**Background**

A supplier of servo drives wants its own motor to sell with them: a three-phase permanent-magnet servo motor with a keyed shaft and an absolute encoder. Builders of packaging and assembly machines order it online and fit it themselves. A motor that leaks or loses its position stops a line and comes back under warranty. The maker builds small electric motors. Its lathes hold a diameter no closer than about ±0.01 mm, and it has no labour for winding by hand.

**Goals**

- 1.95 N m at stall, 3.78 N m peak, 1.29 kW rated output and 6,500 rpm, from a 230 V drive.
- From rest to top speed in 10 ms, unloaded.
- 20,000 hours at top speed with 320 N of side load at the middle of the shaft end.
- Position known within one turn at power-up.
- IP66 with a sealed plug fitted. The seal at the shaft can be renewed without opening the motor.
- The cable can be aimed toward the shaft, the rear and at least one side.
- Factory cost of 180 euros or less at 12,000 motors a year.

**Constraints**

- Mounting to IEC 60072-1, FF100: pilot 80 j6, four M6 screws on a 100 mm circle, put in from the motor's side. Shaft end 16 j6, 40 mm long from the mounting face, for a 5 mm key.
- Pilot and mounting face run true to the shaft within 0.08 mm.
- One M23 plug carries the power and the two-wire encoder link.
- At most 145 mm deep behind the mounting face with the plug aimed at the shaft, and 100 mm from the shaft's axis to the top of the connector.
- At most 3 kg.
- Continuous duty in a room of up to 40 °C, on a metal machine plate. No holding brake is needed.

**Design reasoning**

## What 10 ms and 145 mm leave for the rotor

Top speed is 681 rad/s. Reaching it in 10 ms with 3.78 N m allows 3.78 × 0.010 / 681 = 5.6e-5 kg m² in all. Torque grows with rotor diameter squared times length, inertia with the fourth power of diameter. A wide, short rotor therefore fails on time and a thin one on depth.

I settle on a 31 mm core, 3 mm magnets and a 25 mm stack. In units of 1e-5 kg m², the shaft comes to 1.3, the core 1.2, the magnets 1.3 and the rings, bearing races and encoder hub 0.9: 4.7 together, or 8.5 ms. A quarter wider at the same torque would give 6.1 and 11 ms. A third slimmer needs 2.25 times the stack, which adds 31 mm to a 130 mm body.

Eight magnets are glued between small ribs and wrapped in a 0.3 mm glass band. At top speed each pulls outward with 0.0055 kg × 0.017 m × 681² = 43 N. That puts about 8 MPa in the band, where such tape bears hundreds, so it can hold them even if the glue lets go.

## Twelve teeth wound one at a time

The stator has 12 teeth round a 38.6 mm bore, with 0.5 mm of air over the band. I estimate a gap field of 0.75 T, which puts 0.19 mWb through a tooth. With four coils of 56 turns in series per phase, 1.5 × 4 pole pairs × 4 × 56 × 0.19 mWb × 7.64 A gives 1.95 N m at 5.4 A rms. The same flux makes about 142 V between lines at 6,500 rpm, which leaves a 230 V drive some margin.

A one-piece stator sheet is the obvious alternative. But the slot mouths are only 1.2 mm wide, and a winding needle carrying 0.8 mm wire won't pass. Hand winding is ruled out, so each tooth is a separate stack that a machine winds from outside. V tongues and grooves join the teeth, and two pegged rings keep the circle shut.

The sheet is 0.5 mm M400-50A. Sheet of 0.35 mm would lose less heat but needs 71 strokes per tooth instead of 50; cost decided for 0.5, but the heat on a bare plate now calls for 0.35, as the check below shows. The end caps and rings are moulded in PPS-GF40, which stands the winding's heat and the soldering. A ring-shaped circuit board joins the 24 coil ends, so nobody sorts wires.

## Getting the heat out and holding the torque

At rated power the copper loses about 3 × 5.7² × 0.66 Ω × 1.49 (hot) = 96 W. It leaves through epoxy potting and iron into an aluminium housing.

The housing is sawn from a 6063 extrusion, since its section is constant and the die is cheap. It is 89 mm over the flats, with notched corners. An M6 screw head of 10 mm clears the notch walls by 1.8 mm, so a straight key reaches the mounting screws. Iron for the housing and end castings would add over 1 kg to 2.6 kg and break the mass limit.

The stator is 0.1 mm larger than the 80 mm bore and goes into the warmed housing. With the housing at 100 °C, aluminium outgrows steel by 80 × 11e-6 × 80 = 0.07 mm, which leaves 0.03. A tighter fit would overload the corners, which are 2.5 mm thick. As a second hold, a 3 mm dowel runs in one tooth's channel. Peak torque would put 3.78 / 0.04 = 95 N on it, or 13 MPa in shear.

## Bearings, and a seal that comes out from the front

The side load acts 35 mm in front of the front bearing's middle, and the bearings stand 66.5 mm apart. The front one carries 320 × 101.5 / 66.5 = 488 N, the rear one 168 N. A 6204 of 12.8 kN lasts (12,800 / 488)³ million turns, or 46,000 hours at top speed. The rear 6202 lasts far longer. The shaft is 42CrMo4, its seats ground because the lathe can't hold j6. Its highest bending stress is about 18 MPa, in the 16.6 mm groove beside the seal's track. Even tripled by the notch, that is far below the 300 MPa or so that this steel bears in fatigue.

The 6204 has the same 47 mm outside as the seal. Fitted from the front it would scrape through the seal's seat, so it goes in from behind against a shoulder, and a screwed steel plate clamps it. The seal then sits alone in front, where it can be pulled and replaced. The rear bearing floats: between the bearings the housing outgrows the shaft by 0.06 mm over 80 K. A 60 N wave spring takes up the play.

## Castings at both ends

The front flange, bearing plate and encoder cover are A380 die castings, machined only at their fits, faces and holes. Milling them from solid would need no dies, but at 12,000 a year the machine time would eat into the cost aim. Flange and bearing plate centre in the housing with 0.03 mm of play, which sets how square the shaft stands to the mounting face.

O-rings seal both spigots, the bearing plate's screws and the connector. A flat silicone gasket closes the cover. Metal feet under the cover's screws set its squeeze, so a heavy hand can't crush it.

## Encoder and connector behind the bearing

The encoder is bought: 36 mm, 18 bits, absolute over one turn, with a two-wire link. Its hub sits on a 1:10 taper, and a slotted spring plate stops its case from turning while letting it follow the shaft.

A connector on the rear face would stand 42 mm behind a 130 mm body, against a limit of 145. On the side, a straight one can't be aimed. A bought angled M23 on the cover's side ends at 86.5 mm and swivels.

The phase leads run half round the encoder, and the data pair and earth lead nearly a full turn. This slack feeds the swivel and lets the opened cover lie beside the motor while it is unplugged.

## Order of assembly

The teeth are stacked, lined, capped and wound, closed into a ring and soldered to the board. The ring drops into the warm housing from the rear, onto a step, and is potted. The rotor is pressed into the flange's bearing, and the two go in from the front. Bearing plate, encoder, leads and cover follow from the rear, and the shaft seal and nameplate come last. Encoder and plugs can be reached by taking off four cover screws.

## Check against the brief

- **Torque, power and speed:** to be tested, since they rest on the estimated flux. I expect full peak torque only up to about 6,200 rpm on 230 V.
- **10 ms:** 8.5 ms at full peak torque, nearer 9 with friction and the fall above 6,200 rpm; to be tested.
- **Side load and life:** met for bearing fatigue, 46,000 hours at the front against 20,000. The grease's life near 100 °C is to be tested.
- **Position at power-up:** met, 18 bits over one turn.
- **IP66:** to be tested. The shaft seal can be renewed from outside: met. Its NBR lip is good for about 100 °C and rubs at 5.8 m/s in a flange nearly that hot, so it must become FKM.
- **Cable direction:** met for shaft, rear and one side. The swivel turns 325°, and its blind 35° covers the other side.
- **Mounting sizes:** met, with four 7 mm holes on 100 mm and a 16 j6 shaft end, 40 mm long with a 5 mm keyway. The lathe alone needs a band of +0.012/−0.009 for the pilot, which is 0.002 below j6 at the loose end. The drawing therefore holds j6's own −0.007, every pilot is gauged and the few flanges below it are rejected, which costs a gauging step and a little scrap.
- **Running true within 0.08 mm:** to be tested. I estimate 0.078 for nearly all motors, so there is no margin. If motors stray over, pilot and face must be finish-turned once both end castings are on, with the housing turning about its own shaft.
- **One M23 plug:** met, four pins for power and earth and two for the link.
- **Depth and height:** met, 130 and 86.5 mm against 145 and 100. Turned to the rear, the connector reaches 149 mm.
- **Mass:** met by estimate, 2.6 kg of 3; to be weighed.
- **40 °C room:** to be tested. I estimate 145 °C in the winding on a dark plate. A bare, bright plate calls for derating: missed there. Cooling ribs on the extruded housing's flats won't mend that alone: eight on each of three flats, 2.5 mm high to stay within the flange, add 0.009 m² and shed only about 0.009 × 5 × 60 = 3 W. The dearer 0.35 mm sheet must come as well and, if both fall short, a housing longer by up to the 15 mm of depth left. What sheet and length save has still to be worked out, and before release a test on such a plate must show full output.
- **Cost:** not costed; parts and labour have to be added up against the 180 euros before release. The extrusion, the die castings and the machine-wound teeth serve it; the 0.35 mm sheet will add to it.

Two weak spots remain. The encoder may reach 115 °C against its limit of 120; the heat flowing into it has to be worked out, then measured at full load. The stator's fit can run from 0.065 to 0.135 mm. The loosest stator fits may just open when hot, and then resin and dowel hold the torque; the tightest overload the housing's corners. Rings and housings must therefore be paired by size.

The model doesn't yet have the cooling ribs or the FKM lip, and its sheet is still 0.5 mm.

design.py (build123d, millimetres) builds the pieces and their assembly, and ends with product, the parts list, where each made piece names the folder of its shop programs. Its other words: bodies: what moves as one, the first standing still; joins: how the copies of a body hold; joints: a tree, each at 0 in the pose drawn; holds_by: the pair that keeps a setting, or hand, or load; flexible: thin and springy; stops: copies that meet at the end of a range; cables: drawn only; order: each copy with the way it comes from, and how far; show: about six seconds of the product at work; stands: false if it is held, hung or bolted down; mounted: what a wall, door or bench holds; in_place: wound, tied or threaded where it sits; yearly: how many are made in a year; spec: the ratings, loads, sizes and flows of such a product; drives: what moves each axis; tools: tool points with their payload; tolerances: datums, sizes and fits that matter, by piece. Part 1 of 3:

FILE: design.py
"""Low-inertia AC servo motor: 100 mm bolt circle, one stack, 1.95 N m, 6500 rpm, keyed shaft, absolute encoder, one M23 connector.

Each round piece is built with its z along the shaft. In the motor's frame z = 0 is the mounting face, the shaft's tip
lies at +z, the connector at -x and the nameplate at +y.
"""

import math

from build123d import *


# ---------------------------------------------------------------- body
BODY_L = 130  # mounting face to rear
BODY_W = 89  # over the housing's flats
ARM_W = 57.2  # width of a flat, between the corner notches
NOTCH_R = 5
ARM_R = 2.5
DRAFT = 1  # on the rims of the castings
CORE_DRAFT = 3
CAST_FILLET = 1
LEAD_IN = 0.5
THREAD_PITCHES = {3: 0.5, 4: 0.7, 5: 0.8}

# ---------------------------------------------------------------- front flange, IEC 60072-1 FF100
FLANGE_W = 89.4
FLANGE_T = 10
FLANGE_R = 5
BOLT_CIRCLE = 100
BOLT_D = 7
BOLT_CHAMFER = 0.25
PILOT_D, PILOT_BAND = 80, [-0.007, 0.012]  # j6; the lathe strays 0.002 below it, so every pilot is gauged
PILOT_H = 2.8
TIE_CIRCLE = 94  # the four housing screws
TIE_ANGLE = 30
TIE_HOLE_D = 4.5
TIE_BORE_D = 7.6
TIE_BORE_DEPTH = 6
BULGE_R = 6.3
BULGE_BLEND = 6
SEAL_D = 47
SEAL_W = 7
SEAL_DEPTH = 7.3
SEAL_PRESS = 0.09
SPOT_D, SPOT_DEPTH = 52.5, 0.3  # round the seal, in the pilot's face
SHOULDER_T, SHOULDER_BORE = 3.5, 41  # parts the seal's seat, in front, from the bearing's, behind
FRONT_HUB_D = 54
RETAINER_CIRCLE, RETAINER_SCREWS, RETAINER_BOSS_D, RETAINER_TAP = 55, 4, 6.4, (7.5, 9)
RETAINER_T, RETAINER_OD, RETAINER_EAR_D = 2, 56, 9.6
RETAINER_NIP = 0.2  # the bearing stands so far out of its hub; the retainer, sprung by this, clamps it with 3 kN
POCKETS = 8  # between the ribs
POCKET_IN_R, POCKET_OUT_R = 29, 35
POCKET_DEPTH = 8.5
POCKET_R = 2.4
RIB_T = 2.5
RIM_POCKET_R, RIM_POCKET_DEPTH = 40, 7.5  # under the housing's four arms
RIM_LAND, TIE_BOSS_R = 1.7, 4.8

# ---------------------------------------------------------------- spigots and their O-rings
BORE_D = 80  # the housing's bore, for the stator and the bearing plate
FRONT_BORE_D = 78  # for the flange; the stator stops on the step
SPIGOT_PLAY = 0.03  # the two spigots set the shaft square to the mounting face
SPIGOT_L, SPIGOT_WALL = 5.5, 3.3
CORD = 1.5
GROOVE_DEPTH = 0.8 * CORD  # from the bore: it squeezes the cord by a fifth
FRONT_ORING_D, REAR_ORING_D = 75, 77
GROOVE_W = 2
GROOVE_AT = 2  # from the spigot's root

# ---------------------------------------------------------------- housing
HOUSING_L = 74.5
MOUTH_L, MOUTH_W = 1, 0.4  # lead-in for the O-rings
FRONT_TAP, REAR_TAP = (14, 17), (10, 13)  # depths of thread and of drill
RESIN_KEY_D, RESIN_KEY_W, RESIN_KEY_DEPTH, RESIN_KEY_AT = 22, 4, 1.5, 3  # two pockets in the bore key the potted stator
DOWEL_D, DOWEL_L, DOWEL_PRESS = 3, 5, 0.02  # ISO 2338, under the nameplate: it clocks and keys the stator by a tooth's channel
DOWEL_AT, DOWEL_OUT = 3, 0.85  # from the stack's rear end, and out of the bore
SCREW_ORING_D, SCREW_CORD, SCREW_GLAND_D = 3.5, 1, 5.6  # round the plate's screws, which lie outside its spigot's O-ring
LABEL_L, LABEL_W, LABEL_T, LABEL_R = 64, 42, 0.2, 2

# ---------------------------------------------------------------- bearings: bore, outside, width, inner ring's outside
FRONT_BEARING = (20, 47, 14, 28.6)  # 6204
FRONT_SEAT_D = FRONT_BEARING[1] - 0.02  # N7
REAR_BEARING = (15, 35, 11, 21.4)  # 6202
REAR_BEARING_Z = -87  # its rear face
REAR_SEAT_D = REAR_BEARING[1] + 0.03  # the outer ring floats
CREEP_GROOVE_D = REAR_BEARING[1] + 2.6  # an O-ring, squeezed by 13%, centres that ring and keeps it from creeping
SHAFT_CLIP_T, SHAFT_CLIP_GROOVE, SHAFT_CLIP_SLOT, SHAFT_CLIP_EDGE = 1.2, 19, 1.3, 1.5  # DIN 471 20 x 1.2
SHAFT_CLIP_LUG, SHAFT_CLIP_B, SHAFT_CLIP_HOLE, SHAFT_CLIP_WIDE, SHAFT_CLIP_GAP = 4, 2.6, 2, 4, 3.6
WAVE_OD, WAVE_ID, WAVE_T, WAVE_H = 34.6, 29, 0.4, 1.7  # 3.4 high when free, 60 N as fitted

# ---------------------------------------------------------------- bearing plate: z = 0 on the housing's rear end
PLATE_T = 3.6
PLATE_WEB = 0.5  # the web lies so far behind the rim's face
REAR_HUB_D, REAR_HUB_L = 42, 9.5
BOSS_D, BOSS_H = 40, 3.4  # behind the bearing
SHAFT_HOLE_D = 20
LIP_D, LIP_IN_D, LIP_H = 76.2, 72.6, 2.2  # centres the gasket and leads the cover in
POST_D, POST_H = 7.5, 6.4
ENCODER_POST_R, EARTH_POST, LEAD_CLIP_POST = 23, (28, 215), (24, 150)  # radii, and degrees
POST_TAP = (6.6, 7.8)
GROMMET_WALL, GROMMET_PLAY = 1.5, 0.1  # round the power header
GROMMET_LIP, GROMMET_FLANGE, GROMMET_LIP_H = 0.2, 1.2, 1.5  # beyond the window: the lip snaps through, the flange stops it
SENSOR_WINDOW_PLAY = 1
PLATE_SCREW_X, PLATE_SCREW_Y = 38, 22.5  # their heads lie inside the cover's sealing land
M3_HOLE_D, M3_SINK_D, M3_SUNK_HEAD_D = 3.4, 6.9, 6.72
GASKET_T, GASKET_SQUEEZE = 1.5, 0.35  # 50 Shore A; with sheet to +-0.15 and feet to +-0.05 it is squeezed 11 to 33%
GASKET_IN_D = LIP_D + 0.4

# ---------------------------------------------------------------- encoder cover: z = 0 at its mouth
EAR_T = 3.2
FOOT_R, FOOT_H = 5.5, GASKET_T - GASKET_SQUEEZE  # under each screw: metal on metal sets the gasket's squeeze
COVER_TAPER = 5
COVER_WALL = 2.8
COVER_ROUND_R = 42.4
COVER_END_R, COVER_CORNER_R = 4, 5.5
PAD_TAPER = 6.5  # the flanks of the connector's side
COVER_SCREW_X, COVER_SCREW_Y = 25, 40.5
SCALLOP_R = 6.2
HUMP_W = 42
PAD_WALL, PAD_DRAFT = 3.5, 1.5  # under the connector
PAD_RIB_W, PAD_RIB_H, PAD_RIB_AT = 6.5, 6, 4  # take the connector's screws
PAD_HOLE_D = 18
PAD_TAP = (6.4, 7.6)
PAD_STOCK = (1.35, 0.1)  # as cast, at the mouth and at the end

# ---------------------------------------------------------------- shaft, end to IEC 60072-1 with a DIN 6885 keyway
SHAFT_D, SHAFT_BAND = 16, [-0.003, 0.008]  # j6
SHAFT_L = 40
TIP_CHAMFER = 0.7
KEY_W, KEY_DEPTH, KEY_L = 5, 3, 25.4
KEY_W_BAND, KEY_DEPTH_BAND = [-0.03, 0], [0, 0.1]  # the width is N9
KEY_CUTTER_D = 22
KEY_ANGLE = 13
END_THREAD, END_TAP, END_SINK_D = 5, (12.5, 16), 6.5
TRACK_D = 17  # under the seal's lip; the bearing passes over it without touching
COLLAR_D = 25
CORE_SEAT_D = 19.03  # knurled, then ground over its crests with the journals
CORE_PRESS, RING_PRESS = 0.08, 0.07  # in the laminations, and in the balance rings, which grow more when hot
CORE_BORE_BAND = [0, 0.055]  # as punched: the widest bore still grips the knurl
BEARING_PRESS = 0.01
RELIEF_W, RELIEF_DEPTH = 2, 0.2
NECK_D = 12
TAPER_D, TAPER_L, TAPER_Z = 9.25, 10, -95  # 1:10, for the encoder's hub
HUB_THREAD, HUB_TAP, HUB_SINK_D = 4, (12.5, 15), 5

# ---------------------------------------------------------------- stator
TEETH = 12
LAM_T, LAMS = 0.5, 50
STACK_L = LAM_T * LAMS
STACK_FRONT = -37
SHRINK = 0.1  # as much as the housing's thin corners bear (180 MPa); 0.03 is left with the housing at 100 C
STATOR_R, STATOR_BORE_R = (BORE_D + SHRINK) / 2, 19.3
TOOTH_W = 5.6
YOKE_X, SHOE_X = 33.5, 21.7  # the slot's floor and roof
SHOE_W, SHOE_TIP_X = 8.8, 20.6
TONGUE_R, TONGUE_H = 37.3, 1.2
CHANNEL_W, CHANNEL_DEPTH = DOWEL_D + 0.2, 1
PEG_R, PEG_D, PEG_L = 37.2, 2, 4  # for the retaining rings
PIN_X, PIN_Y, PIN_D, PIN_L = 36, 5.5, 1.6, 2.5  # for the tooth caps
PEG_PRESS = 0.08  # over the corners of the hexagonal pegs, which crush
LOCK_X, LOCK_D, LOCK_H = (24.5, 30.5), 2, 0.25  # stamped interlocks
LINER_T, LINER_R = 0.18, 0.25
LINER_ROOF, LINER_TIP_X = 2.6, 20.3  # one flap runs past the shoe's tip, the other folds over the coil to meet it
LINER_PLAY = 0.03  # to the middle of the slot
LINER_OVER, CAP_REBATE = 2.2, 2.3  # the liner laps each cap: 2.4 of creepage from wire to iron
LINER_L = STACK_L + 2 * LINER_OVER
CAP_T, CAP_R, CAP_FOOT_T = 3, 0.8, 2  # the saddle, its corners, and the foot
CAP_WALL = 1.2
CAP_IN_H, CAP_OUT_H = 7, 9.5
CAP_OUT_W, CAP_SLOT_W = 16.4, 3.6
CAP_BOSS_D, CAP_BOSS_H = 2.8, 6  # for the terminal pins
CAP_FOOT_R = 38.6
COIL_GAP = 2 * LINER_T + 0.1  # between neighbours, for two liners
COIL_INSET = 0.5  # from the slot's roof and floor to the caps' walls
TURNS, WIRE_D = 56, 0.8  # wound in layers; grade 2 enamel to IEC 60317
TAIL_R, TAIL_ANGLE = 34.7, 7.5  # the coil's two terminal pins
TAIL_W, TAIL_L, TAIL_IN, TAIL_SEAT_D = 0.8, 10, 4, 1.05  # square: only their corners bite into the cap
TAIL_D = TAIL_W * math.sqrt(2)
RING_IN_R, RING_OUT_R, RING_T = 36.2, 38.6, 2
POTTING_IN_R, POTTING_OVER = 20.2, 0.5
BOARD_OD, BOARD_ID, BOARD_T = 78, 41, 1.6
TAIL_HOLE_D = 1.3

# ---------------------------------------------------------------- on the connection board: places are a radius and degrees
POWER_AT, POWER_PITCH, LEAD_HOLE_D = (28, 15), 5.7, 1.5
POWER_HEADER = (17.5, 7, 1.5)  # length, width, corners
POWER_PLUG_IN, POWER_PLUG_H, LATCH_W, LATCH_T, LATCH_BARB = 8, 8, 4, 0.8, 0.5
HEADER_PIN_D, HEADER_PIN_IN, CRIMP_D = 1.2, 6, 2.2  # the power header's pins, how far they enter, and the plug's contacts
SENSOR_AT, SENSOR_PITCH, SENSOR_HOLE_D = (27, 330), 2.5, 0.8  # its pads lie 6 from the phases
SENSOR_HEADER = (6.6, 6, 2)
HEADER_H, HEADER_TAIL = 20, 0.8  # both stand through the bearing plate
THERMISTOR_AT, THERMISTOR_D, THERMISTOR_L = (27, 315), 3.6, 3.9  # its tip lies in the valley between the heads of two phases

# ---------------------------------------------------------------- rotor
POLES = 8
CORE_D = 31
MAGNET_T, MAGNET_ANGLE, MAGNET_CROWN_R = 3, 37, 11  # crowned: cogging is 1% of the rated torque, peak to peak
MAGNET_L, MAGNET_GLUE = STACK_L - 0.5, 0.05  # the stack is built to +-0.25
CORE_RIB_W, CORE_RIB_H = 1.9, 0.8
LIGHT_HOLE_D, LIGHT_CIRCLE = 4, 25  # the stacking jig's pins pass through them
BAND_T, BAND_IN_D = 0.3, 35.4  # over the crowns; its resin fills the hollows between them
BALANCE_D, BALANCE_T = 34, 3

# ---------------------------------------------------------------- encoder
ENCODER_D, ENCODER_L = 36, 25
ENCODER_FOOT_D, ENCODER_FOOT_H, ENCODER_FOOT_CIRCLE = 6, 1, 29
HUB_D, HUB_L, HUB_SEAT = 13, 21, 15
DISC_D, DISC_T, DISC_AT = 28, 1, 10
SOCKET_ANGLES, SOCKET_AT = (182, 300), 9.2  # data and thermistor
PLUG_W, PLUG_T, PLUG_L, PLUG_IN, PLUG_PITCH = 4.6, 3.4, 6, 4, 1.5
FLEX_T, FLEX_ID, FLEX_EYE_D = 0.3, 16, 7.6
FLEX_LEG_W, FLEX_SLOT_W = 0.7, 0.8
FLEX_POST_SPAN, FLEX_FOOT_SPAN = 25, 32  # of the slots that free the legs: 40 and 115 N/mm across the shaft, 1250 N m/rad round it
TERMINAL_ANGLE, TERMINAL_T, LOCK_WASHER_T = 115, 0.75, 0.4

# ---------------------------------------------------------------- M23 connector: z = 0 on the cover's pad, x toward the mating face
SWIVEL_Z = -109
SWIVEL_ANGLE = 7
SWIVEL_RANGE = (-252.5, 72.5)  # from the forward position
BASE_W, BASE_T, BASE_R, BASE_PITCH = 28, 4.5, 3, 22.6
BASE_NECK_D, BASE_COLLAR_D, BASE_H = 23, 25, 13
BASE_BORE_D = 17
BASE_ORING_D = 20
LUG_ANGLE, LUG_R = 10, 14.2  # the swivel's stops
ELBOW_D, ELBOW_H = 26.6, 27  # and the height of its axis
ELBOW_BACK, ELBOW_FRONT = 14.5, 21.5
ELBOW_ROOM_D = 21
RIDGE_W, RIDGE_H, RIDGE_FALL = 11, 42, 1.4
FLUTE_ANGLES, FLUTE_W = (30, 39, 48, 60, 76), 1
CAP_SCREW_X = -11
SEAM_W, SEAM_DEPTH, SEAM_R, SEAM_X = 0.3, 0.2, 5.5, 3.6  # on the ridge: the seam of the elbow's cap
BUTTON_D, BUTTON_X = 5.6, 1  # and the round in it
ARROW_R, ARROW_X = 2.2, 18  # the plug is lined up with this
MATING_X = 40
BARREL_D, BARREL_BORE_D, BARREL_THREAD_D, BARREL_COLLAR_D = 21.3, 20, 23, 25.6  # M23 x 1
THREAD_FROM, THREAD_TURNS, THREAD_PITCH = 27.5, 7, 1
INSERT_BACK, INSERT_FLOOR, INSERT_BOSS = 19, 28.5, 32
SHROUD_D, SHROUD_KEY_D = 17.4, 18.9
POWER_PINS = {"A": (-6, -0.3), "B": (-3.1, 5.1), "C": (3.1, 5.1), "PE": (6, -0.3)}
DATA_PINS = {"E": (3.4, -5.8), "H": (0, -7.1)}
SPARE_PINS = {"G": (0, 0), "F": (0, -3.4), "L": (-3.4, -5.8)}
POWER_PIN_D, DATA_PIN_D, PIN_TIP = 2, 1, 39
POWER_LEAD_D, SIGNAL_LEAD_D, SCREEN_D = 1.8, 0.8, 2.4
SCREEN_SHORT = 1.5  # the braid ends so far behind the insert, clear of the contacts
SLEEVE_T, SLEEVE_L, SLEEVE_PRESS = 0.5, 10, 0.2
BUNDLE = {"A": (1.8, -3), "B": (0, -3.6), "C": (-1.8, -3), "PE": (-2.4, 2), "data": (0, 4)}  # in the swivel, forward and sideways
LEAD_CLIP_D, LEAD_CLIP_W, LEAD_CLIP_T, LEAD_CLIP_REACH = 4.3, 6, 0.8, 7.5
PHASE_LOOP_R, DATA_LOOP_R, DATA_LOOP_Z = 32, 25, -120  # the service loops round the encoder

# ---------------------------------------------------------------- places along the shaft
AXIS_H = TIE_CIRCLE / 2 * math.cos(math.radians(TIE_ANGLE)) + BULGE_R
HOUSING_Z = -FLANGE_T
PLATE_Z = HOUSING_Z - HOUSING_L
GASKET_Z = PLATE_Z - PLATE_T
COVER_Z = GASKET_Z - FOOT_H
COVER_L = BODY_L + COVER_Z
STACK_REAR = STACK_FRONT - STACK_L
BOARD_Z = STACK_REAR - CAP_OUT_H
POST_Z = GASKET_Z - POST_H
ENCODER_Z = POST_Z - FLEX_T
SEAL_Z = PILOT_H - SEAL_DEPTH
FRONT_CLIP_Z = SEAL_Z - SHOULDER_T
FRONT_BEARING_Z = FRONT_CLIP_Z - FRONT_BEARING[2]
FRONT_HUB_L = -FRONT_BEARING_Z - RETAINER_NIP  # from the mounting face
TRACK_Z = FRONT_CLIP_Z + SHAFT_CLIP_SLOT + SHAFT_CLIP_EDGE
CREEP_Z = REAR_BEARING_Z + REAR_BEARING[2] / 2
DOWEL_Z = STACK_REAR + DOWEL_AT
REAR_SEAT_Z = REAR_BEARING_Z - WAVE_H - PLATE_Z  # in the bearing plate
COLLAR_Z = STACK_FRONT + BALANCE_T
CORE_SEAT_Z = STACK_REAR - BALANCE_T - 2
JOURNAL_Z = REAR_BEARING_Z + REAR_BEARING[2]
SHAFT_END_Z = TAPER_Z - TAPER_L
PITCH = 360 / TEETH


def polar(r, degrees):
    return r * math.cos(math.radians(degrees)), r * math.sin(math.radians(degrees))


def slope(degrees):
    return math.tan(math.radians(degrees))


def corners(x, y):
    return [(x, y), (-x, y), (-x, -y), (x, -y)]


def round_place(place, z=0):
    """A frame at a radius and an angle, with its x outward."""
    return Rot(0, 0, place[1]) * Pos(place[0], 0, z)


def row(place, poles):
    """The (x, y) of a header's pins."""
    return [tuple((round_place(place) * Pos(0, y)).position)[:2] for y in poles]


BOLTS = [polar(BOLT_CIRCLE / 2, 45 + 90 * k) for k in range(4)]
TIES = [polar(TIE_CIRCLE / 2, TIE_ANGLE + 90 * k) for k in range(4)]
COVER_SCREWS = corners(COVER_SCREW_X, COVER_SCREW_Y)
PLATE_SCREWS = corners(PLATE_SCREW_X, PLATE_SCREW_Y)
BASE_SCREWS = corners(BASE_PITCH / 2, BASE_PITCH / 2)
POSTS = [(0, ENCODER_POST_R), (0, -ENCODER_POST_R), polar(*EARTH_POST), polar(*LEAD_CLIP_POST)]
ENCODER_FEET = [polar(ENCODER_FOOT_CIRCLE / 2, a) for a in (0, 180)]
RETAINER_HOLES = [polar(RETAINER_CIRCLE / 2, 360 / RETAINER_SCREWS * k) for k in range(RETAINER_SCREWS)]
TAILS = [polar(TAIL_R, PITCH * k + side * TAIL_ANGLE) for k in range(TEETH) for side in (-1, 1)]
POWER_POLES, SENSOR_POLES = (-POWER_PITCH, 0, POWER_PITCH), (SENSOR_PITCH / 2, -SENSOR_PITCH / 2)  # U, V, W; and the thermistor's
LEAD_PADS, SENSOR_PADS, THERMISTOR_PADS = row(POWER_AT, POWER_POLES), row(SENSOR_AT, SENSOR_POLES), row(THERMISTOR_AT, SENSOR_POLES)


def half_section(points, rounds=(), radius=0):
    """A closed outline of (r, z) points in the XZ plane, to revolve; the corners in rounds get the radius."""
    with BuildSketch(Plane.XZ) as sketch:
        with BuildLine():
            Polyline(*points, close=True)
        make_face()
        if rounds:
            fillet([v for v in sketch.vertices() if any(math.dist((v.X, v.Y), p) < 1e-6 for p in rounds)], radius)
    return sketch.sketch


def tapped_hole(d, tap_depth, drill_depth):
    """A blind thread down from z = 0, with the drill's 140 degree point."""
    r = (d - THREAD_PITCHES[d]) / 2
    with BuildPart() as hole:
        revolve(half_section([(0, 0), (d / 2, 0), (d / 2, -tap_depth), (r, -tap_depth), (r, -drill_depth), (0, -drill_depth - r * slope(20))]), Axis.Z)
    return hole.part


def body_section():
    """A square with its corners notched, so that a key reaches the mounting bolts."""
    with BuildSketch() as sketch:
        Rectangle(BODY_W, ARM_W)
        Rectangle(ARM_W, BODY_W)
        notches, edges = sketch.vertices().sort_by_distance((0, 0, 0))[:4], sketch.vertices().sort_by_distance((0, 0, 0))[4:]
        fillet(notches, NOTCH_R)
        fillet([v for v in sketch.vertices() if any(v.distance_to(e) < 1e-6 for e in edges)], ARM_R)
    return sketch.sketch


def spigot_outline(bore, root, way):
    """The outside of a spigot with its O-ring groove, from the root to the tip."""
    r, groove = (bore - SPIGOT_PLAY) / 2, bore / 2 - GROOVE_DEPTH
    steps = [(r, 0), (r, GROOVE_AT), (groove, GROOVE_AT), (groove, GROOVE_AT + GROOVE_W), (r, GROOVE_AT + GROOVE_W), (r, SPIGOT_L - LEAD_IN), (r - LEAD_IN, SPIGOT_L)]
    return [(x, root + way * z) for x, z in steps]


# ================================================================ castings and housing
def flange_outline():
    with BuildSketch() as sketch:
        RectangleRounded(FLANGE_W, FLANGE_W, FLANGE_R)
        with Locations(*TIES):
            Circle(BULGE_R)
        fillet([v for v in sketch.vertices() if any(abs(math.dist((v.X, v.Y), t) - BULGE_R) < 1e-4 for t in TIES) and abs(max(abs(v.X), abs(v.Y)) - FLANGE_W / 2) < 1e-4], BULGE_BLEND)
    return sketch.sketch


def flange_pocket():
    """One of the cored pockets in the flange's back, between two ribs."""
    with BuildPart() as pocket:
        with BuildSketch(Plane.XY.offset(-FLANGE_T)) as sketch:
            Circle(POCKET_OUT_R)
            Circle(POCKET_IN_R, mode=Mode.SUBTRACT)
            Polygon((0, 0), polar(FLANGE_W, 0), polar(FLANGE_W, 360 / POCKETS), align=None, mode=Mode.INTERSECT)
            with PolarLocations(0, POCKETS):
                Rectangle(FLANGE_W, RIB_T, mode=Mode.SUBTRACT)
            fillet(sketch.vertices(), POCKET_R)
        extrude(amount=POCKET_DEPTH, taper=CORE_DRAFT)
        fillet(pocket.faces().sort_by(Axis.Z)[-1].edges(), 1.5 * CAST_FILLET)
    return pocket.part


def rim_pocket():
    """One of the cored pockets in the flange's rim, which the housing covers."""
    with BuildPart() as pocket:
        with BuildSketch(Plane.XY.offset(-FLANGE_T)) as sketch:
            Rectangle(BODY_W / 2 - RIM_LAND, ARM_W - 2 * RIM_LAND, align=(Align.MIN, Align.CENTER))
            Circle(RIM_POCKET_R, mode=Mode.SUBTRACT)
            with Locations(TIES[0]):
                Circle(TIE_BOSS_R, mode=Mode.SUBTRACT)
            fillet(sketch.vertices(), CAST_FILLET)
        extrude(amount=RIM_POCKET_DEPTH, taper=CORE_DRAFT)
        fillet(pocket.faces().sort_by(Axis.Z)[-1].edges(), CAST_FILLET / 2)
    return pocket.part


def flange_trough():
    """The cored trough between spigot and hub, from the spigot's tip to the hub's."""
    lean, r = slope(CORE_DRAFT), FRONT_BORE_D / 2 - SPIGOT_WALL
    return [(r, -FLANGE_T - SPIGOT_L), (r - SPIGOT_L * lean, -FLANGE_T), (FRONT_HUB_D / 2 + (FRONT_HUB_L - FLANGE_T) * lean, -FLANGE_T), (FRONT_HUB_D / 2, -FRONT_HUB_L)]


def flange_bores():
    """From the front: spot face, the seal's seat, the shoulder, the bearing's seat."""
    seal, hole, seat, spot = SEAL_D / 2, SHOULDER_BORE / 2, FRONT_SEAT_D / 2, PILOT_H - SPOT_DEPTH
    return [(SPOT_D / 2, PILOT_H), (SPOT_D / 2 - SPOT_DEPTH, spot), (seal + 0.3, spot), (seal, spot - 0.8), (seal, SEAL_Z), (hole, SEAL_Z),
            (hole, FRONT_CLIP_Z), (seat, FRONT_CLIP_Z), (seat, 0.8 - FRONT_HUB_L), (seat + 0.3, -FRONT_HUB_L)]


def retainer_boss(stock=0):
    """Stands beside the hub, from the pockets' floor to the hub's end."""
    top, lean = POCKET_DEPTH - FLANGE_T + 0.5, slope(CORE_DRAFT)
    with BuildPart() as boss:
        with Locations((RETAINER_CIRCLE / 2, 0, top)):
            Cone(RETAINER_BOSS_D / 2 - stock * lean, RETAINER_BOSS_D / 2 + (FRONT_HUB_L + top) * lean, FRONT_HUB_L + top + stock, align=(Align.CENTER, Align.CENTER, Align.MAX))
    return boss.part


def make_front_flange():
    boss, m3 = retainer_boss(), tapped_hole(3, *RETAINER_TAP)
    with BuildPart() as flange:
        extrude(flange_outline(), amount=-FLANGE_T, taper=DRAFT)
        with BuildSketch():
            Circle(PILOT_D / 2)
        extrude(amount=PILOT_H)
        chamfer(flange.faces().sort_by(Axis.Z)[-1].edges(), LEAD_IN)
        back = [(0, -FLANGE_T / 2), (FRONT_BORE_D / 2, -FLANGE_T / 2), *spigot_outline(FRONT_BORE_D, -FLANGE_T, -1), *flange_trough(), (0, -FRONT_HUB_L)]
        revolve(half_section(back, flange_trough()[1:3], CAST_FILLET), Axis.Z)  # spigot and bearing hub
        for pocket, count in ((flange_pocket(), POCKETS), (rim_pocket(), len(TIES))):
            with PolarLocations(0, count):
                add(pocket, mode=Mode.SUBTRACT)
        with PolarLocations(0, RETAINER_SCREWS):
            add(boss)
        revolve(half_section([(0, PILOT_H), *flange_bores(), (0, -FRONT_HUB_L)]), Axis.Z, mode=Mode.SUBTRACT)
        with Locations(*[Location((x, y, -FRONT_HUB_L), (180, 0, 0)) for x, y in RETAINER_HOLES]):
            add(m3, mode=Mode.SUBTRACT)
        with Locations(*BOLTS):
            CounterSinkHole(BOLT_D / 2, BOLT_D / 2 + BOLT_CHAMFER, FLANGE_T, 90)
        with Locations(*TIES):
            CounterBoreHole(TIE_HOLE_D / 2, TIE_BORE_D / 2, TIE_BORE_DEPTH, FLANGE_T)
    return flange.part


def make_bearing_retainer():
    """Clamps the front bearing's outer ring against its shoulder, so that it can't creep when the flange is hot."""
    with BuildPart() as retainer:
        with BuildSketch() as sketch:
            Circle(RETAINER_OD / 2)
            with Locations(*RETAINER_HOLES):
                Circle(RETAINER_EAR_D / 2)
            fillet([v for v in sketch.vertices() if min(abs(v.X), abs(v.Y)) > 1], RETAINER_T)
            Circle(SHOULDER_BORE / 2, mode=Mode.SUBTRACT)
            with Locations(*RETAINER_HOLES):
                Circle(M3_HOLE_D / 2, mode=Mode.SUBTRACT)
        extrude(amount=RETAINER_T)
    return retainer.part


def housing_bores():
    """From the front end to the rear."""
    rear, front, stop = BORE_D / 2, FRONT_BORE_D / 2, STACK_FRONT - HOUSING_Z
    return [(front + MOUTH_W, 0), (front, -MOUTH_L), (front, stop), (rear, stop), (rear, MOUTH_L - HOUSING_L), (rear + MOUTH_W, -HOUSING_L)]


def resin_keys():
    """Two arcs of a keyseat cutter, opposite each other in the bore."""
    with BuildSketch() as sketch:
        with PolarLocations(BORE_D / 2 + RESIN_KEY_DEPTH - RESIN_KEY_D / 2, 2):
            Circle(RESIN_KEY_D / 2)
    return sketch.sketch


def make_housing():
    """z = 0 is its front end."""
    m4, m3 = tapped_hole(4, *FRONT_TAP), tapped_hole(3, *REAR_TAP)
    with BuildPart() as housing:
        extrude(body_section(), amount=-HOUSING_L)
        revolve(half_section([(0, 0), *housing_bores(), (0, -HOUSING_L)]), Axis.Z, mode=Mode.SUBTRACT)
        with Locations(*TIES):
            add(m4, mode=Mode.SUBTRACT)
        with Locations(*[Location((x, y, -HOUSING_L), (180, 0, 0)) for x, y in COVER_SCREWS + PLATE_SCREWS]):
            add(m3, mode=Mode.SUBTRACT)
        with Locations(*[Location((x, y, -HOUSING_L), (180, 0, 0)) for x, y in PLATE_SCREWS]):
            Hole(SCREW_GLAND_D / 2, 0.8 * SCREW_CORD)
        extrude(Pos(0, 0, STACK_REAR - RESIN_KEY_AT - HOUSING_Z) * resin_keys(), amount=-RESIN_KEY_W, mode=Mode.SUBTRACT)
        with Locations(Location((0, BODY_W / 2, DOWEL_Z - HOUSING_Z), (-90, 0, 0))):
            CounterSinkHole((DOWEL_D - DOWEL_PRESS) / 2, DOWEL_D / 2 + 0.3, DOWEL_L + 1, 90)
    return housing.part


def plate_front():
    """The cored trough of the bearing plate, from the spigot's tip to the hub's."""
    lean, r = slope(CORE_DRAFT), BORE_D / 2 - SPIGOT_WALL
    return [(r, SPIGOT_L), (r - (SPIGOT_L + PLATE_WEB) * lean, -PLATE_WEB), (REAR_HUB_D / 2 + (REAR_HUB_L + PLATE_WEB) * lean, -PLATE_WEB), (REAR_HUB_D / 2, REAR_HUB_L)]


def plate_back():
    """The plate's back inside the lip, from the axis to the lip's tip."""
    lean = slope(2 * CORE_DRAFT)
    return [(0, -PLATE_T - BOSS_H), (BOSS_D / 2, -PLATE_T - BOSS_H), (BOSS_D / 2 + BOSS_H * lean, -PLATE_T), (LIP_IN_D / 2 - LIP_H * lean, -PLATE_T), (LIP_IN_D / 2, -PLATE_T - LIP_H)]


def plate_bores():
    """Bearing seat and shaft hole, from the front."""
    seat = REAR_SEAT_D / 2
    return [(seat + LEAD_IN, REAR_HUB_L), (seat, REAR_HUB_L - LEAD_IN), (seat, REAR_SEAT_Z), (SHAFT_HOLE_D / 2, REAR_SEAT_Z), (SHAFT_HOLE_D / 2, -PLATE_T - BOSS_H)]


def header_outline(header, grow=0):
    length, width, corner = header
    with BuildSketch() as sketch:
        RectangleRounded(width + 2 * grow, length + 2 * grow, corner + grow)
    return sketch.sketch


def plate_window(header, room):
    """A header's way, drafted from the plate's back at z = 0."""
    with BuildPart() as window:
        extrude(header_outline(header, room), amount=PLATE_T - PLATE_WEB, taper=2 * CORE_DRAFT)
    return window.part


def plate_windows():
    return [round_place(POWER_AT, -PLATE_T) * plate_window(POWER_HEADER, GROMMET_WALL), round_place(SENSOR_AT, -PLATE_T) * plate_window(SENSOR_HEADER, SENSOR_WINDOW_PLAY)]


def make_bearing_plate():
    lean, lip, windows = slope(CORE_DRAFT), -PLATE_T - LIP_H, plate_windows()
    with BuildPart() as plate:
        extrude(body_section(), amount=-PLATE_T, taper=DRAFT)
        with BuildSketch():
            Circle(LIP_D / 2 - LEAD_IN)
        extrude(amount=-PLATE_T, mode=Mode.SUBTRACT)
        middle = [*plate_back(), (LIP_D / 2 - LEAD_IN, lip), (LIP_D / 2, lip + LEAD_IN), (LIP_D / 2, -PLATE_T / 2), (BORE_D / 2, -PLATE_T / 2), *spigot_outline(BORE_D, 0, 1), *plate_front(), (0, REAR_HUB_L)]
        revolve(half_section(middle, plate_back()[1:4] + plate_front()[1:3], CAST_FILLET), Axis.Z)  # lip, spigot, web and hub
        with Locations(*[(x, y, -PLATE_T + 1) for x, y in POSTS]):
            Cone(POST_D / 2, POST_D / 2 + (POST_H + 1) * lean, POST_H + 1, align=(Align.CENTER, Align.CENTER, Align.MAX))
        add(windows, mode=Mode.SUBTRACT)  # the power header passes only one way round, and so clocks the plate
        revolve(half_section([(0, REAR_HUB_L), *plate_bores(), (0, -PLATE_T - BOSS_H)]), Axis.Z, mode=Mode.SUBTRACT)
        with BuildSketch(Plane.XY.offset(CREEP_Z - PLATE_Z)):
            Circle(CREEP_GROOVE_D / 2)
        extrude(amount=GROOVE_W / 2, both=True, mode=Mode.SUBTRACT)
        m3 = tapped_hole(3, *POST_TAP)
        with Locations(*[Location((x, y, -PLATE_T - POST_H), (180, 0, 0)) for x, y in POSTS]):
            add(m3, mode=Mode.SUBTRACT)
        with Locations(*[Location((x, y, -PLATE_T), (180, 0, 0)) for x, y in PLATE_SCREWS]):
            CounterSinkHole(M3_HOLE_D / 2, M3_SINK_D / 2, PLATE_T, 90)
        with Locations(*COVER_SCREWS):
            Hole(M3_HOLE_D / 2, PLATE_T)
    return plate.part


def make_lead_grommet():
    """Lines the bearing plate's window, steadies the power header and keeps the winding's heat from the encoder; z = 0 is the plate's back."""
    web = PLATE_T - PLATE_WEB
    with BuildPart() as grommet:
        extrude(header_outline(POWER_HEADER, GROMMET_WALL + GROMMET_FLANGE), amount=-GROMMET_LIP_H)  # the flange that stops it
        extrude(header_outline(POWER_HEADER, GROMMET_WALL), amount=web, taper=2 * CORE_DRAFT)
        extrude(Pos(0, 0, web) * header_outline(POWER_HEADER, GROMMET_WALL + GROMMET_LIP), amount=GROMMET_LIP_H, taper=25)  # the lip that snaps through
        extrude(header_outline(POWER_HEADER, GROMMET_PLAY), amount=2 * PLATE_T, both=True, mode=Mode.SUBTRACT)
        chamfer(grommet.faces().sort_by(Axis.Z)[-1].inner_wires()[0].edges(), LEAD_IN)
    return grommet.part


def cup_section(depth, wall, pad):
    """The cover's outline at that depth, or with a wall that of its room; pad is the x of the connector's side."""
    inset, part = wall + depth * slope(COVER_TAPER), depth / COVER_L
    half, arm, scallop = BODY_W / 2 - inset, ARM_W / 2 - wall - depth * slope(PAD_TAPER), SCALLOP_R + inset
    edge = max(ARM_R + (COVER_CORNER_R - ARM_R) * part - wall, 1.5)
    with BuildSketch(Plane.XY.offset(-depth)) as sketch:
        Circle(COVER_ROUND_R - inset)
        Rectangle(HUMP_W, 2 * half - 0.4)
        with Locations(((half + pad) / 2, 0)):
            Rectangle(half - pad, 2 * arm)
        with Locations(*COVER_SCREWS):
            Circle(scallop, mode=Mode.SUBTRACT)
        on_arm = lambda v: abs(abs(v.Y) - arm) < 1e-6
        on_scallop = lambda v: abs(math.dist((abs(v.X), abs(v.Y)), COVER_SCREWS[0]) - scallop) < 1e-6
        on_round = lambda v: abs(math.hypot(v.X, v.Y) - COVER_ROUND_R + inset) < 1e-6
        fillet([v for v in sketch.vertices() if on_scallop(v)], edge)
        fillet([v for v in sketch.vertices() if on_arm(v) and not on_round(v)], edge)
        fillet([v for v in sketch.vertices() if on_arm(v) and on_round(v)], NOTCH_R + wall)
    return sketch.sketch


def cover_outside():
    """The cup and its two ears, solid, with the connector's side as cast."""
    pad_mouth, pad_end = (-BODY_W / 2 - stock for stock in PAD_STOCK)
    with BuildPart() as outside:
        loft([cup_section(0, 0, pad_mouth), cup_section(COVER_L, 0, pad_end)], ruled=True)
        fillet(outside.faces().sort_by(Axis.Z)[0].edges(), COVER_END_R)
        with BuildSketch():
            RectangleRounded(ARM_W, BODY_W, ARM_R)
        extrude(amount=-EAR_T, taper=DRAFT)
    return outside.part


def cover_feet(radius, height):
    with BuildPart() as feet:
        with BuildSketch():
            with Locations(*COVER_SCREWS):
                Circle(radius)
            RectangleRounded(ARM_W, BODY_W, ARM_R, mode=Mode.INTERSECT)
        extrude(amount=height)
    return feet.part


def cover_room():
    deep, pad = COVER_L - COVER_WALL, PAD_WALL - BODY_W / 2
    with BuildPart() as room:
        loft([cup_section(0, COVER_WALL, pad), cup_section(deep, COVER_WALL, pad + deep * slope(PAD_DRAFT))], ruled=True)
        with BuildSketch(Plane.XY.offset(-COVER_L)):
            with Locations((pad, BASE_PITCH / 2), (pad, -BASE_PITCH / 2)):
                RectangleRounded(2 * (PAD_RIB_H + 1), PAD_RIB_W + 2, 3)
        extrude(amount=COVER_L - PAD_RIB_AT, taper=PAD_DRAFT, mode=Mode.SUBTRACT)
        upright = [e for e in room.edges() if e.bounding_box().size.Z > deep / 2]
        fillet([e for e in upright if e.center().X < pad + 1 and abs(e.center().Y) < BASE_PITCH / 2 + PAD_RIB_W], CAST_FILLET)  # the ribs' roots
        fillet(room.faces().sort_by(Axis.Z)[0].edges(), CAST_FILLET)
    return room.part


PAD = Plane((-BODY_W / 2, 0, SWIVEL_Z - COVER_Z), x_dir=(0, 0, 1), z_dir=(-1, 0, 0))  # on the cover


def make_encoder_cover():
    m3 = tapped_hole(3, *PAD_TAP)
    outside, feet, room = cover_outside(), cover_feet(FOOT_R, FOOT_H), cover_room()
    with BuildPart() as cover:
        add([outside, feet])
        add(room, mode=Mode.SUBTRACT)
        split(bisect_by=PAD, keep=Keep.BOTTOM)  # the milled pad
        with Locations(*COVER_SCREWS):
            Hole(M3_HOLE_D / 2, EAR_T)
        with Locations(PAD):
            CounterSinkHole(PAD_HOLE_D / 2, PAD_HOLE_D / 2 + 0.3, PAD_WALL + PAD_RIB_H + 2, 90)
            with Locations(*BASE_SCREWS):
                add(m3, mode=Mode.SUBTRACT)
    return cover.part


def gasket_outline():
    """The body's section, cut back round the cover's feet."""
    with BuildSketch() as sketch:
        add(body_section())
        with Locations(*COVER_SCREWS):
            Circle(FOOT_R + 0.4, mode=Mode.SUBTRACT)
        fillet([v for v in sketch.vertices() if math.dist((abs(v.X), abs(v.Y)), COVER_SCREWS[0]) < FOOT_R + 0.5], 0.5)
    return sketch.sketch


def make_cover_gasket():
    with BuildPart() as gasket:
        with BuildSketch():
            add(gasket_outline())
            Circle(GASKET_IN_D / 2, mode=Mode.SUBTRACT)
        extrude(amount=GASKET_T)
    return gasket.part


def make_nameplate():
    with BuildPart() as label:
        with BuildSketch():
            RectangleRounded(LABEL_L, LABEL_W, LABEL_R)
        extrude(amount=LABEL_T)
    return label.part


# ================================================================ rotor
def shaft_outline(stock=0):
    """(r, z) from the tip to the rear end, without the grooves; stock is left on the ground seats."""
    end, track, front, seat, rear = (d / 2 + stock for d in (SHAFT_D, TRACK_D, FRONT_BEARING[0] + BEARING_PRESS, CORE_SEAT_D, REAR_BEARING[0] + BEARING_PRESS))
    collar, step, neck, cone, c = COLLAR_D / 2, CORE_SEAT_D / 2 - 0.25, NECK_D / 2, TAPER_D / 2 + stock, LEAD_IN
    small, ramp = cone - TAPER_L / 20, (seat - step) / slope(15)
    return [(end - TIP_CHAMFER - stock, SHAFT_L), (end, SHAFT_L - TIP_CHAMFER - stock), (end, PILOT_H - stock), (track, PILOT_H - c - stock), (track, TRACK_Z),
            (front - 0.3 - stock, TRACK_Z), (front, TRACK_Z - 0.3 - stock), (front, FRONT_BEARING_Z),
            (collar - 0.3, FRONT_BEARING_Z), (collar, FRONT_BEARING_Z - 0.3), (collar, COLLAR_Z + 0.3), (collar - 0.3, COLLAR_Z),
            (seat, COLLAR_Z), (seat, CORE_SEAT_Z + ramp), (step, CORE_SEAT_Z), (step, JOURNAL_Z), (rear, JOURNAL_Z), (rear, REAR_BEARING_Z - c + stock), (rear - c - stock, REAR_BEARING_Z - 2 * c),
            (neck, REAR_BEARING_Z - 2 * c), (neck, TAPER_Z + RELIEF_W), (cone, TAPER_Z + RELIEF_W), (cone, TAPER_Z), (small, SHAFT_END_Z)]


# the grooves: diameter, rear flank, width
SHAFT_GROOVES = [(SHAFT_CLIP_GROOVE, FRONT_CLIP_Z, SHAFT_CLIP_SLOT), (SHAFT_D - RELIEF_DEPTH, PILOT_H, RELIEF_W), (TRACK_D - 2 * RELIEF_DEPTH, TRACK_Z, SHAFT_CLIP_SLOT),
                 (FRONT_BEARING[0] - 2 * RELIEF_DEPTH, FRONT_BEARING_Z, RELIEF_W), (CORE_SEAT_D - 2 * RELIEF_DEPTH, COLLAR_Z - SHAFT_CLIP_SLOT, SHAFT_CLIP_SLOT),
                 (REAR_BEARING[0] - 2 * RELIEF_DEPTH, JOURNAL_Z - RELIEF_W, RELIEF_W), (TAPER_D - 2 * RELIEF_DEPTH, TAPER_Z, RELIEF_W)]


def make_shaft():
    floor = SHAFT_D / 2 - KEY_DEPTH
    front, rear = tapped_hole(END_THREAD, *END_TAP), tapped_hole(HUB_THREAD, *HUB_TAP)
    with BuildPart() as shaft:
        revolve(half_section([(0, SHAFT_L), *shaft_outline(), (0, SHAFT_END_Z)]), Axis.Z)
        for d, z, width in SHAFT_GROOVES:
            with BuildSketch(Plane.XY.offset(z)):
                Circle(COLLAR_D / 2)
                Circle(d / 2, mode=Mode.SUBTRACT)
            extrude(amount=width, mode=Mode.SUBTRACT)
        with BuildSketch(Plane.YZ):
            with Locations((floor + KEY_CUTTER_D / 2, SHAFT_L)):
                SlotCenterToCenter(2 * KEY_L, KEY_CUTTER_D, rotation=90)
        extrude(amount=KEY_W / 2, both=True, mode=Mode.SUBTRACT)  # open at the tip, with the cutter's run-out; the key comes loose and is left out
        with Locations((0, 0, SHAFT_L)):
            add(front, mode=Mode.SUBTRACT)
            CounterSinkHole(END_THREAD / 2, END_SINK_D / 2, 2, 90)
        with Locations(Location((0, 0, SHAFT_END_Z), (180, 0, 0))):
            add(rear, mode=Mode.SUBTRACT)
            CounterSinkHole(HUB_THREAD / 2, HUB_SINK_D / 2, 2, 90)
    return shaft.part


def rotor_outline():
    with BuildSketch() as sketch:
        Circle(CORE_D / 2)
        with PolarLocations(CORE_D / 2, POLES, 180 / POLES):
            Rectangle(2 * CORE_RIB_H, CORE_RIB_W)  # ribs that place the magnets
    return sketch.sketch


def make_rotor_lamination():
    with BuildPart() as lamination:
        with BuildSketch():
            add(rotor_outline())
            Circle((CORE_SEAT_D - CORE_PRESS) / 2, mode=Mode.SUBTRACT)
            with PolarLocations(LIGHT_CIRCLE / 2, POLES):
                Circle(LIGHT_HOLE_D / 2, mode=Mode.SUBTRACT)  # under each pole, where there is least flux
        extrude(amount=LAM_T)
    return lamination.part


def magnet_outline():
    """Its crown falls away toward the edges, which smooths the field."""
    with BuildSketch() as sketch:
        with Locations((CORE_D / 2 + MAGNET_T - MAGNET_CROWN_R, 0)):
            Circle(MAGNET_CROWN_R)
        Circle(CORE_D / 2 + MAGNET_GLUE, mode=Mode.SUBTRACT)
        Polygon((0, 0), polar(CORE_D, -MAGNET_ANGLE / 2), polar(CORE_D, MAGNET_ANGLE / 2), align=None, mode=Mode.INTERSECT)
        fillet([v for v in sketch.vertices() if abs(v.Y) > 1 and math.hypot(v.X, v.Y) > CORE_D / 2 + 1], 0.3)
    return sketch.sketch


def make_magnet():
    with BuildPart() as magnet:
        extrude(magnet_outline(), amount=MAGNET_L)
    return magnet.part


def make_magnet_band():
    magnet = magnet_outline()
    with BuildPart() as band:
        with BuildSketch():
            Circle(CORE_D / 2 + MAGNET_T + BAND_T)
            Circle(BAND_IN_D / 2, mode=Mode.SUBTRACT)
            with PolarLocations(0, POLES):
                add(magnet, mode=Mode.SUBTRACT)
        extrude(amount=MAGNET_L)
    return band.part


def make_balance_ring():
    with BuildPart() as ring:
        with BuildSketch():
            Circle(BALANCE_D / 2)
            Circle((CORE_SEAT_D - RING_PRESS) / 2, mode=Mode.SUBTRACT)
        extrude(amount=BALANCE_T)
        chamfer(ring.edges().filter_by(GeomType.CIRCLE), 0.3)
    return ring.part


# ================================================================ stator: a tooth points from +x toward the axis
def tooth_points():
    """The tooth's corners on the tongue's side and on the groove's, each from the bore outward."""
    half, sides = PITCH / 2, []
    for side in (1, -1):
        vee = Vector(TONGUE_R, TONGUE_H).rotate(Axis.Z, side * half)
        bore_x = math.sqrt(STATOR_BORE_R**2 - (SHOE_W / 2) ** 2)
        points = [(bore_x, SHOE_W / 2), (SHOE_TIP_X, SHOE_W / 2), (SHOE_X, TOOTH_W / 2), (YOKE_X, TOOTH_W / 2), (YOKE_X, YOKE_X * slope(half))]
        sides.append([*[(x, side * y) for x, y in points], (vee.X, vee.Y), polar(STATOR_R, side * half)])
    return sides


def tooth_outline():
    tongue, groove = tooth_points()
    with BuildSketch() as sketch:
        with BuildLine():
            Polyline(*tongue)
            Polyline(*groove)
            ThreePointArc(tongue[0], (STATOR_BORE_R, 0), groove[0])
            ThreePointArc(tongue[-1], (STATOR_R, 0), groove[-1])
        make_face()
        with Locations((STATOR_R, 0)):
            Rectangle(2 * CHANNEL_DEPTH, CHANNEL_W, mode=Mode.SUBTRACT)  # the winder grips it here, and the housing's dowel enters one
    return sketch.sketch

def make_stator_lamination():
    with BuildPart() as lamination:
        with BuildSketch():
            add(tooth_outline())
            with Locations((PEG_R, 0)):
                Circle(PEG_D / 2, mode=Mode.SUBTRACT)
            with Locations((PIN_X, PIN_Y), (PIN_X, -PIN_Y)):
                Circle(PIN_D / 2, mode=Mode.SUBTRACT)
        extrude(amount=LAM_T)
        with BuildSketch(Plane.XY.offset(LAM_T)):
            with Locations(*[(x, 0) for x in LOCK_X]):
                Circle(LOCK_D / 2)
        extrude(amount=LOCK_H)  # half-sheared pegs
        with BuildSketch():
            with Locations(*[(x, 0) for x in LOCK_X]):
                Circle(LOCK_D / 2)
        extrude(amount=LOCK_H, mode=Mode.SUBTRACT)
    return lamination.part


COIL_IN_X, COIL_OUT_X = SHOE_X + COIL_INSET, YOKE_X - COIL_INSET
COIL_HOLE_W = TOOTH_W + 2 * LINER_T


def liner_room():
    """The two half slots beside a tooth, as high as the cap's rebate."""
    inside = STATOR_BORE_R - 1
    with BuildPart() as room:
        with BuildSketch():
            Polygon((inside, CAP_OUT_W), (inside, SHOE_W / 2), *tooth_points()[0][1:4], (YOKE_X, CAP_OUT_W), align=None)
            mirror(about=Plane.XZ)
        extrude(amount=CAP_REBATE)
    return room.part


def make_tooth_cap():
    """Stands on the stack's end at z = 0: a saddle for the coil between two walls."""
    with BuildPart() as cap:
        with BuildSketch(Plane.YZ.offset(COIL_IN_X - 0.5)) as saddle:
            Rectangle(TOOTH_W, CAP_T, align=(Align.CENTER, Align.MIN))
            fillet(saddle.vertices().group_by(Axis.Y)[-1], CAP_R)
        extrude(amount=COIL_OUT_X - COIL_IN_X + 1)
        with BuildSketch() as foot:
            Circle(CAP_FOOT_R)
            with Locations((COIL_OUT_X + 0.5, 0)):
                Rectangle(BORE_D, CAP_OUT_W, align=(Align.MIN, Align.CENTER), mode=Mode.INTERSECT)
            with Locations((PEG_R + PEG_D, 0)):
                SlotCenterToCenter(2 * PEG_D, PEG_D + 0.4, mode=Mode.SUBTRACT)  # the ring's peg passes
        extrude(amount=CAP_FOOT_T)
        with BuildSketch():
            with Locations((COIL_IN_X - (CAP_WALL + 0.2) / 2, 0)):
                Rectangle(CAP_WALL + 0.2, SHOE_W + 1)
        extrude(amount=CAP_IN_H, taper=DRAFT)
        with BuildSketch():
            with Locations((COIL_OUT_X + (CAP_WALL + 0.4) / 2, 0)):
                Rectangle(CAP_WALL + 0.4, CAP_OUT_W + 0.2)
        extrude(amount=CAP_OUT_H, taper=DRAFT)
        with BuildSketch():
            with Locations(*TAILS[:2]):
                Circle(CAP_BOSS_D / 2)
        extrude(amount=CAP_BOSS_H, taper=DRAFT / 2)
        with BuildSketch(Plane.XY.offset(CAP_BOSS_H)):
            with Locations(*TAILS[:2]):
                Rectangle(4 * CAP_WALL, CAP_SLOT_W)
        extrude(amount=CAP_OUT_H, taper=-2 * DRAFT, mode=Mode.SUBTRACT)  # room to wrap the wire's ends round their pins
        with Locations(*[(x, y, CAP_BOSS_H) for x, y in TAILS[:2]]):
            Hole(TAIL_SEAT_D / 2, TAIL_IN)
        add(liner_room(), mode=Mode.SUBTRACT)
        with BuildSketch():
            with Locations((PIN_X, PIN_Y), (PIN_X, -PIN_Y)):
                RegularPolygon((PIN_D + PEG_PRESS) / 2, 6)
        extrude(amount=-PIN_L)
        chamfer(cap.edges().group_by(Axis.Z)[0], 0.3)
        with BuildSketch():
            with Locations(*[(x, 0) for x in LOCK_X]):
                Circle(LOCK_D / 2 + 0.2)
        extrude(amount=LOCK_H + 0.1, mode=Mode.SUBTRACT)  # room for the last interlocks
    return cap.part


LINER_ROOF_ANGLE = math.degrees(math.atan2((SHOE_W - TOOTH_W) / 2, SHOE_X - SHOE_TIP_X))


def make_slot_liner():
    """Lines one half slot and folds over the coil, so that two sheets part the phases: z = 0 lies on the tooth's flank, x runs outward, y along the stack from its middle."""
    half = PITCH / 2
    side = lambda x, inset: (x, x * slope(half) - (LINER_PLAY + inset) / math.cos(math.radians(half)) - TOOTH_W / 2)
    roof, across = polar(LINER_ROOF, 180 - LINER_ROOF_ANGLE), polar(LINER_T, 90 - LINER_ROOF_ANGLE)
    outer = [(SHOE_X + roof[0], roof[1]), (SHOE_X, 0), (YOKE_X, 0), side(YOKE_X, 0), side(LINER_TIP_X, 0)]
    inner = [side(LINER_TIP_X, LINER_T), side(YOKE_X - LINER_T, LINER_T), (YOKE_X - LINER_T, LINER_T), (SHOE_X + LINER_T * slope(LINER_ROOF_ANGLE / 2), LINER_T), (outer[0][0] + across[0], outer[0][1] + across[1])]
    with BuildPart() as liner:
        with BuildSketch(Plane.XZ) as sketch:
            Polygon(*outer, *inner, align=None)
            for folds, radius in ((inner[1:4], LINER_R), (outer[1:4], LINER_R + LINER_T)):
                fillet([v for v in sketch.vertices() if any(math.dist((v.X, v.Y), p) < 1e-6 for p in folds)], radius)
        extrude(amount=LINER_L / 2, both=True)
    return liner.part


def coil_outside():
    """The winding fills its half of each slot, so it grows toward the yoke; z = 0 is the middle of the stack."""
    with BuildPart() as coil:
        for x in (COIL_IN_X, COIL_OUT_X):
            width = 2 * x * slope(PITCH / 2) - COIL_GAP
            build = (width - COIL_HOLE_W) / 2
            with BuildSketch(Plane.YZ.offset(x)):
                RectangleRounded(width, STACK_L + 2 * CAP_T + 2 * build, build + CAP_R)
        loft(ruled=True)
        with BuildSketch(Plane.XY.offset(-STACK_L / 2 - CAP_BOSS_H)):
            with Locations(*TAILS[:2]):
                Circle(TAIL_D / 2 + WIRE_D)
            with Locations(*[(COIL_OUT_X, y) for _, y in TAILS[:2]]):
                Rectangle(2 * WIRE_D, WIRE_D)
        extrude(amount=-2 * WIRE_D)  # start and finish, two turns round each pin
    return coil.part


def make_coil():
    outside = coil_outside()
    with BuildPart() as coil:
        add(outside)
        with BuildSketch(Plane.YZ):
            RectangleRounded(COIL_HOLE_W, STACK_L + 2 * CAP_T, CAP_R)
        extrude(amount=YOKE_X, mode=Mode.SUBTRACT)
        with Locations(*TAILS[:2]):
            Hole(TAIL_D / 2 + 0.02)
    return coil.part


def make_coil_pin():
    with BuildPart() as pin:
        Box(TAIL_W, TAIL_W, TAIL_L, align=(Align.CENTER, Align.CENTER, Align.MIN))
        chamfer(pin.edges().filter_by(Plane.XY), 0.25)
    return pin.part


def make_retaining_ring():
    with BuildPart() as ring:
        lean = RING_T * slope(2 * DRAFT)
        revolve(half_section([(RING_IN_R, 0), (RING_OUT_R, 0), (RING_OUT_R - lean, RING_T), (RING_IN_R + lean, RING_T)]), Axis.Z)
        with BuildSketch():
            with PolarLocations(PEG_R, TEETH):
                RegularPolygon((PEG_D + PEG_PRESS) / 2, 6, rotation=30)
        extrude(amount=-CAP_FOOT_T - PEG_L)
        chamfer(ring.edges().group_by(Axis.Z)[0], 0.3)
    return ring.part


def make_potting(outside, height, rear=False):
    """The resin round the coil heads on one end of the stack; z = 0 is that end."""
    head, cap, ring, keys = Rot(180 * rear, 0, 0) * coil_outside(), make_tooth_cap(), make_retaining_ring(), resin_keys()
    thermistor, board = make_thermistor(), Pos(0, 0, height) * BACKWARD
    with BuildPart() as potting:
        with BuildSketch():
            Circle(outside / 2)
            Circle(POTTING_IN_R, mode=Mode.SUBTRACT)
        extrude(amount=height)
        with BuildSketch():
            Circle(YOKE_X + CAP_FOOT_T)
        extrude(amount=CAP_REBATE, mode=Mode.SUBTRACT)  # one pour under vacuum fills the slots and the teeth's channels too, and joins both ends
        with PolarLocations(0, TEETH):
            add(Pos(0, 0, -STACK_L / 2) * head + cap, mode=Mode.SUBTRACT)
        with Locations((0, 0, CAP_FOOT_T)):
            add(ring, mode=Mode.SUBTRACT)
        if rear:
            with BuildSketch(Plane.XY.offset(RESIN_KEY_AT)):
                add(keys)
                Circle((RING_OUT_R + outside / 2) / 2, mode=Mode.SUBTRACT)
            extrude(amount=RESIN_KEY_W)
            with Locations(*[(x, y, height) for x, y in TAILS]):
                Hole(TAIL_D / 2, height - CAP_BOSS_H + TAIL_IN)
            with Locations(*[board * Pos(x, y, 0) * BACKWARD for x, y in LEAD_PADS + SENSOR_PADS]):
                Hole(LEAD_HOLE_D / 2, HEADER_TAIL)
            add(board * round_place(THERMISTOR_AT) * thermistor, mode=Mode.SUBTRACT)
    return potting.part


def make_connection_board():
    """Joins the coils in series and star; its top faces the rear, so its y is the motor's -y."""
    with BuildPart() as board:
        with BuildSketch():
            Circle(BOARD_OD / 2)
            Circle(BOARD_ID / 2, mode=Mode.SUBTRACT)
            for places, d in ((TAILS, TAIL_HOLE_D), (LEAD_PADS, LEAD_HOLE_D), (SENSOR_PADS + THERMISTOR_PADS, SENSOR_HOLE_D)):
                with Locations(*[(x, -y) for x, y in places]):
                    Circle(d / 2, mode=Mode.SUBTRACT)
        extrude(amount=BOARD_T)
    return board.part


def make_thermistor():
    """A sleeved bead that stands on the board's underside, at z = 0."""
    r = THERMISTOR_D / 2
    with BuildPart() as thermistor:
        revolve(half_section([(0, 0), (r, 0), (r, THERMISTOR_L), (0, THERMISTOR_L)], [(r, THERMISTOR_L)], r - 0.1), Axis.Z)
        with BuildSketch():
            with Locations(*[(0, y) for y in SENSOR_POLES]):
                Circle(SENSOR_HOLE_D / 2 - 0.15)
        extrude(amount=-BOARD_T - HEADER_TAIL)
    return thermistor.part


def header_shroud(header, socket, depth):
    """z = 0 on the board."""
    outline = header_outline(header)
    with BuildPart() as shroud:
        extrude(outline, amount=HEADER_H)
        chamfer(shroud.faces().sort_by(Axis.Z)[-1].edges(), 0.3)
        extrude(Pos(0, 0, HEADER_H) * socket, amount=-depth, mode=Mode.SUBTRACT)
    return shroud.part


def power_socket():
    """One cut corner keys the plug."""
    length, width, _ = POWER_HEADER
    with BuildSketch() as sketch:
        Rectangle(width - 2.4, length - 2.4)
        chamfer(sketch.vertices().sort_by_distance((width, length, 0))[0], 1.5)
    return sketch.sketch


def make_power_header():
    shroud = header_shroud(POWER_HEADER, power_socket(), POWER_PLUG_IN)
    with BuildPart() as header:
        add(shroud)
        with Locations(*[(0, y) for y in POWER_POLES]):
            Hole(HEADER_PIN_D / 2)
        with Locations((POWER_HEADER[1] / 2, 0, HEADER_H - 2)):
            Box(2 * LATCH_BARB, LATCH_W + 0.4, 1.2, mode=Mode.SUBTRACT)  # the latch's catch
    return header.part
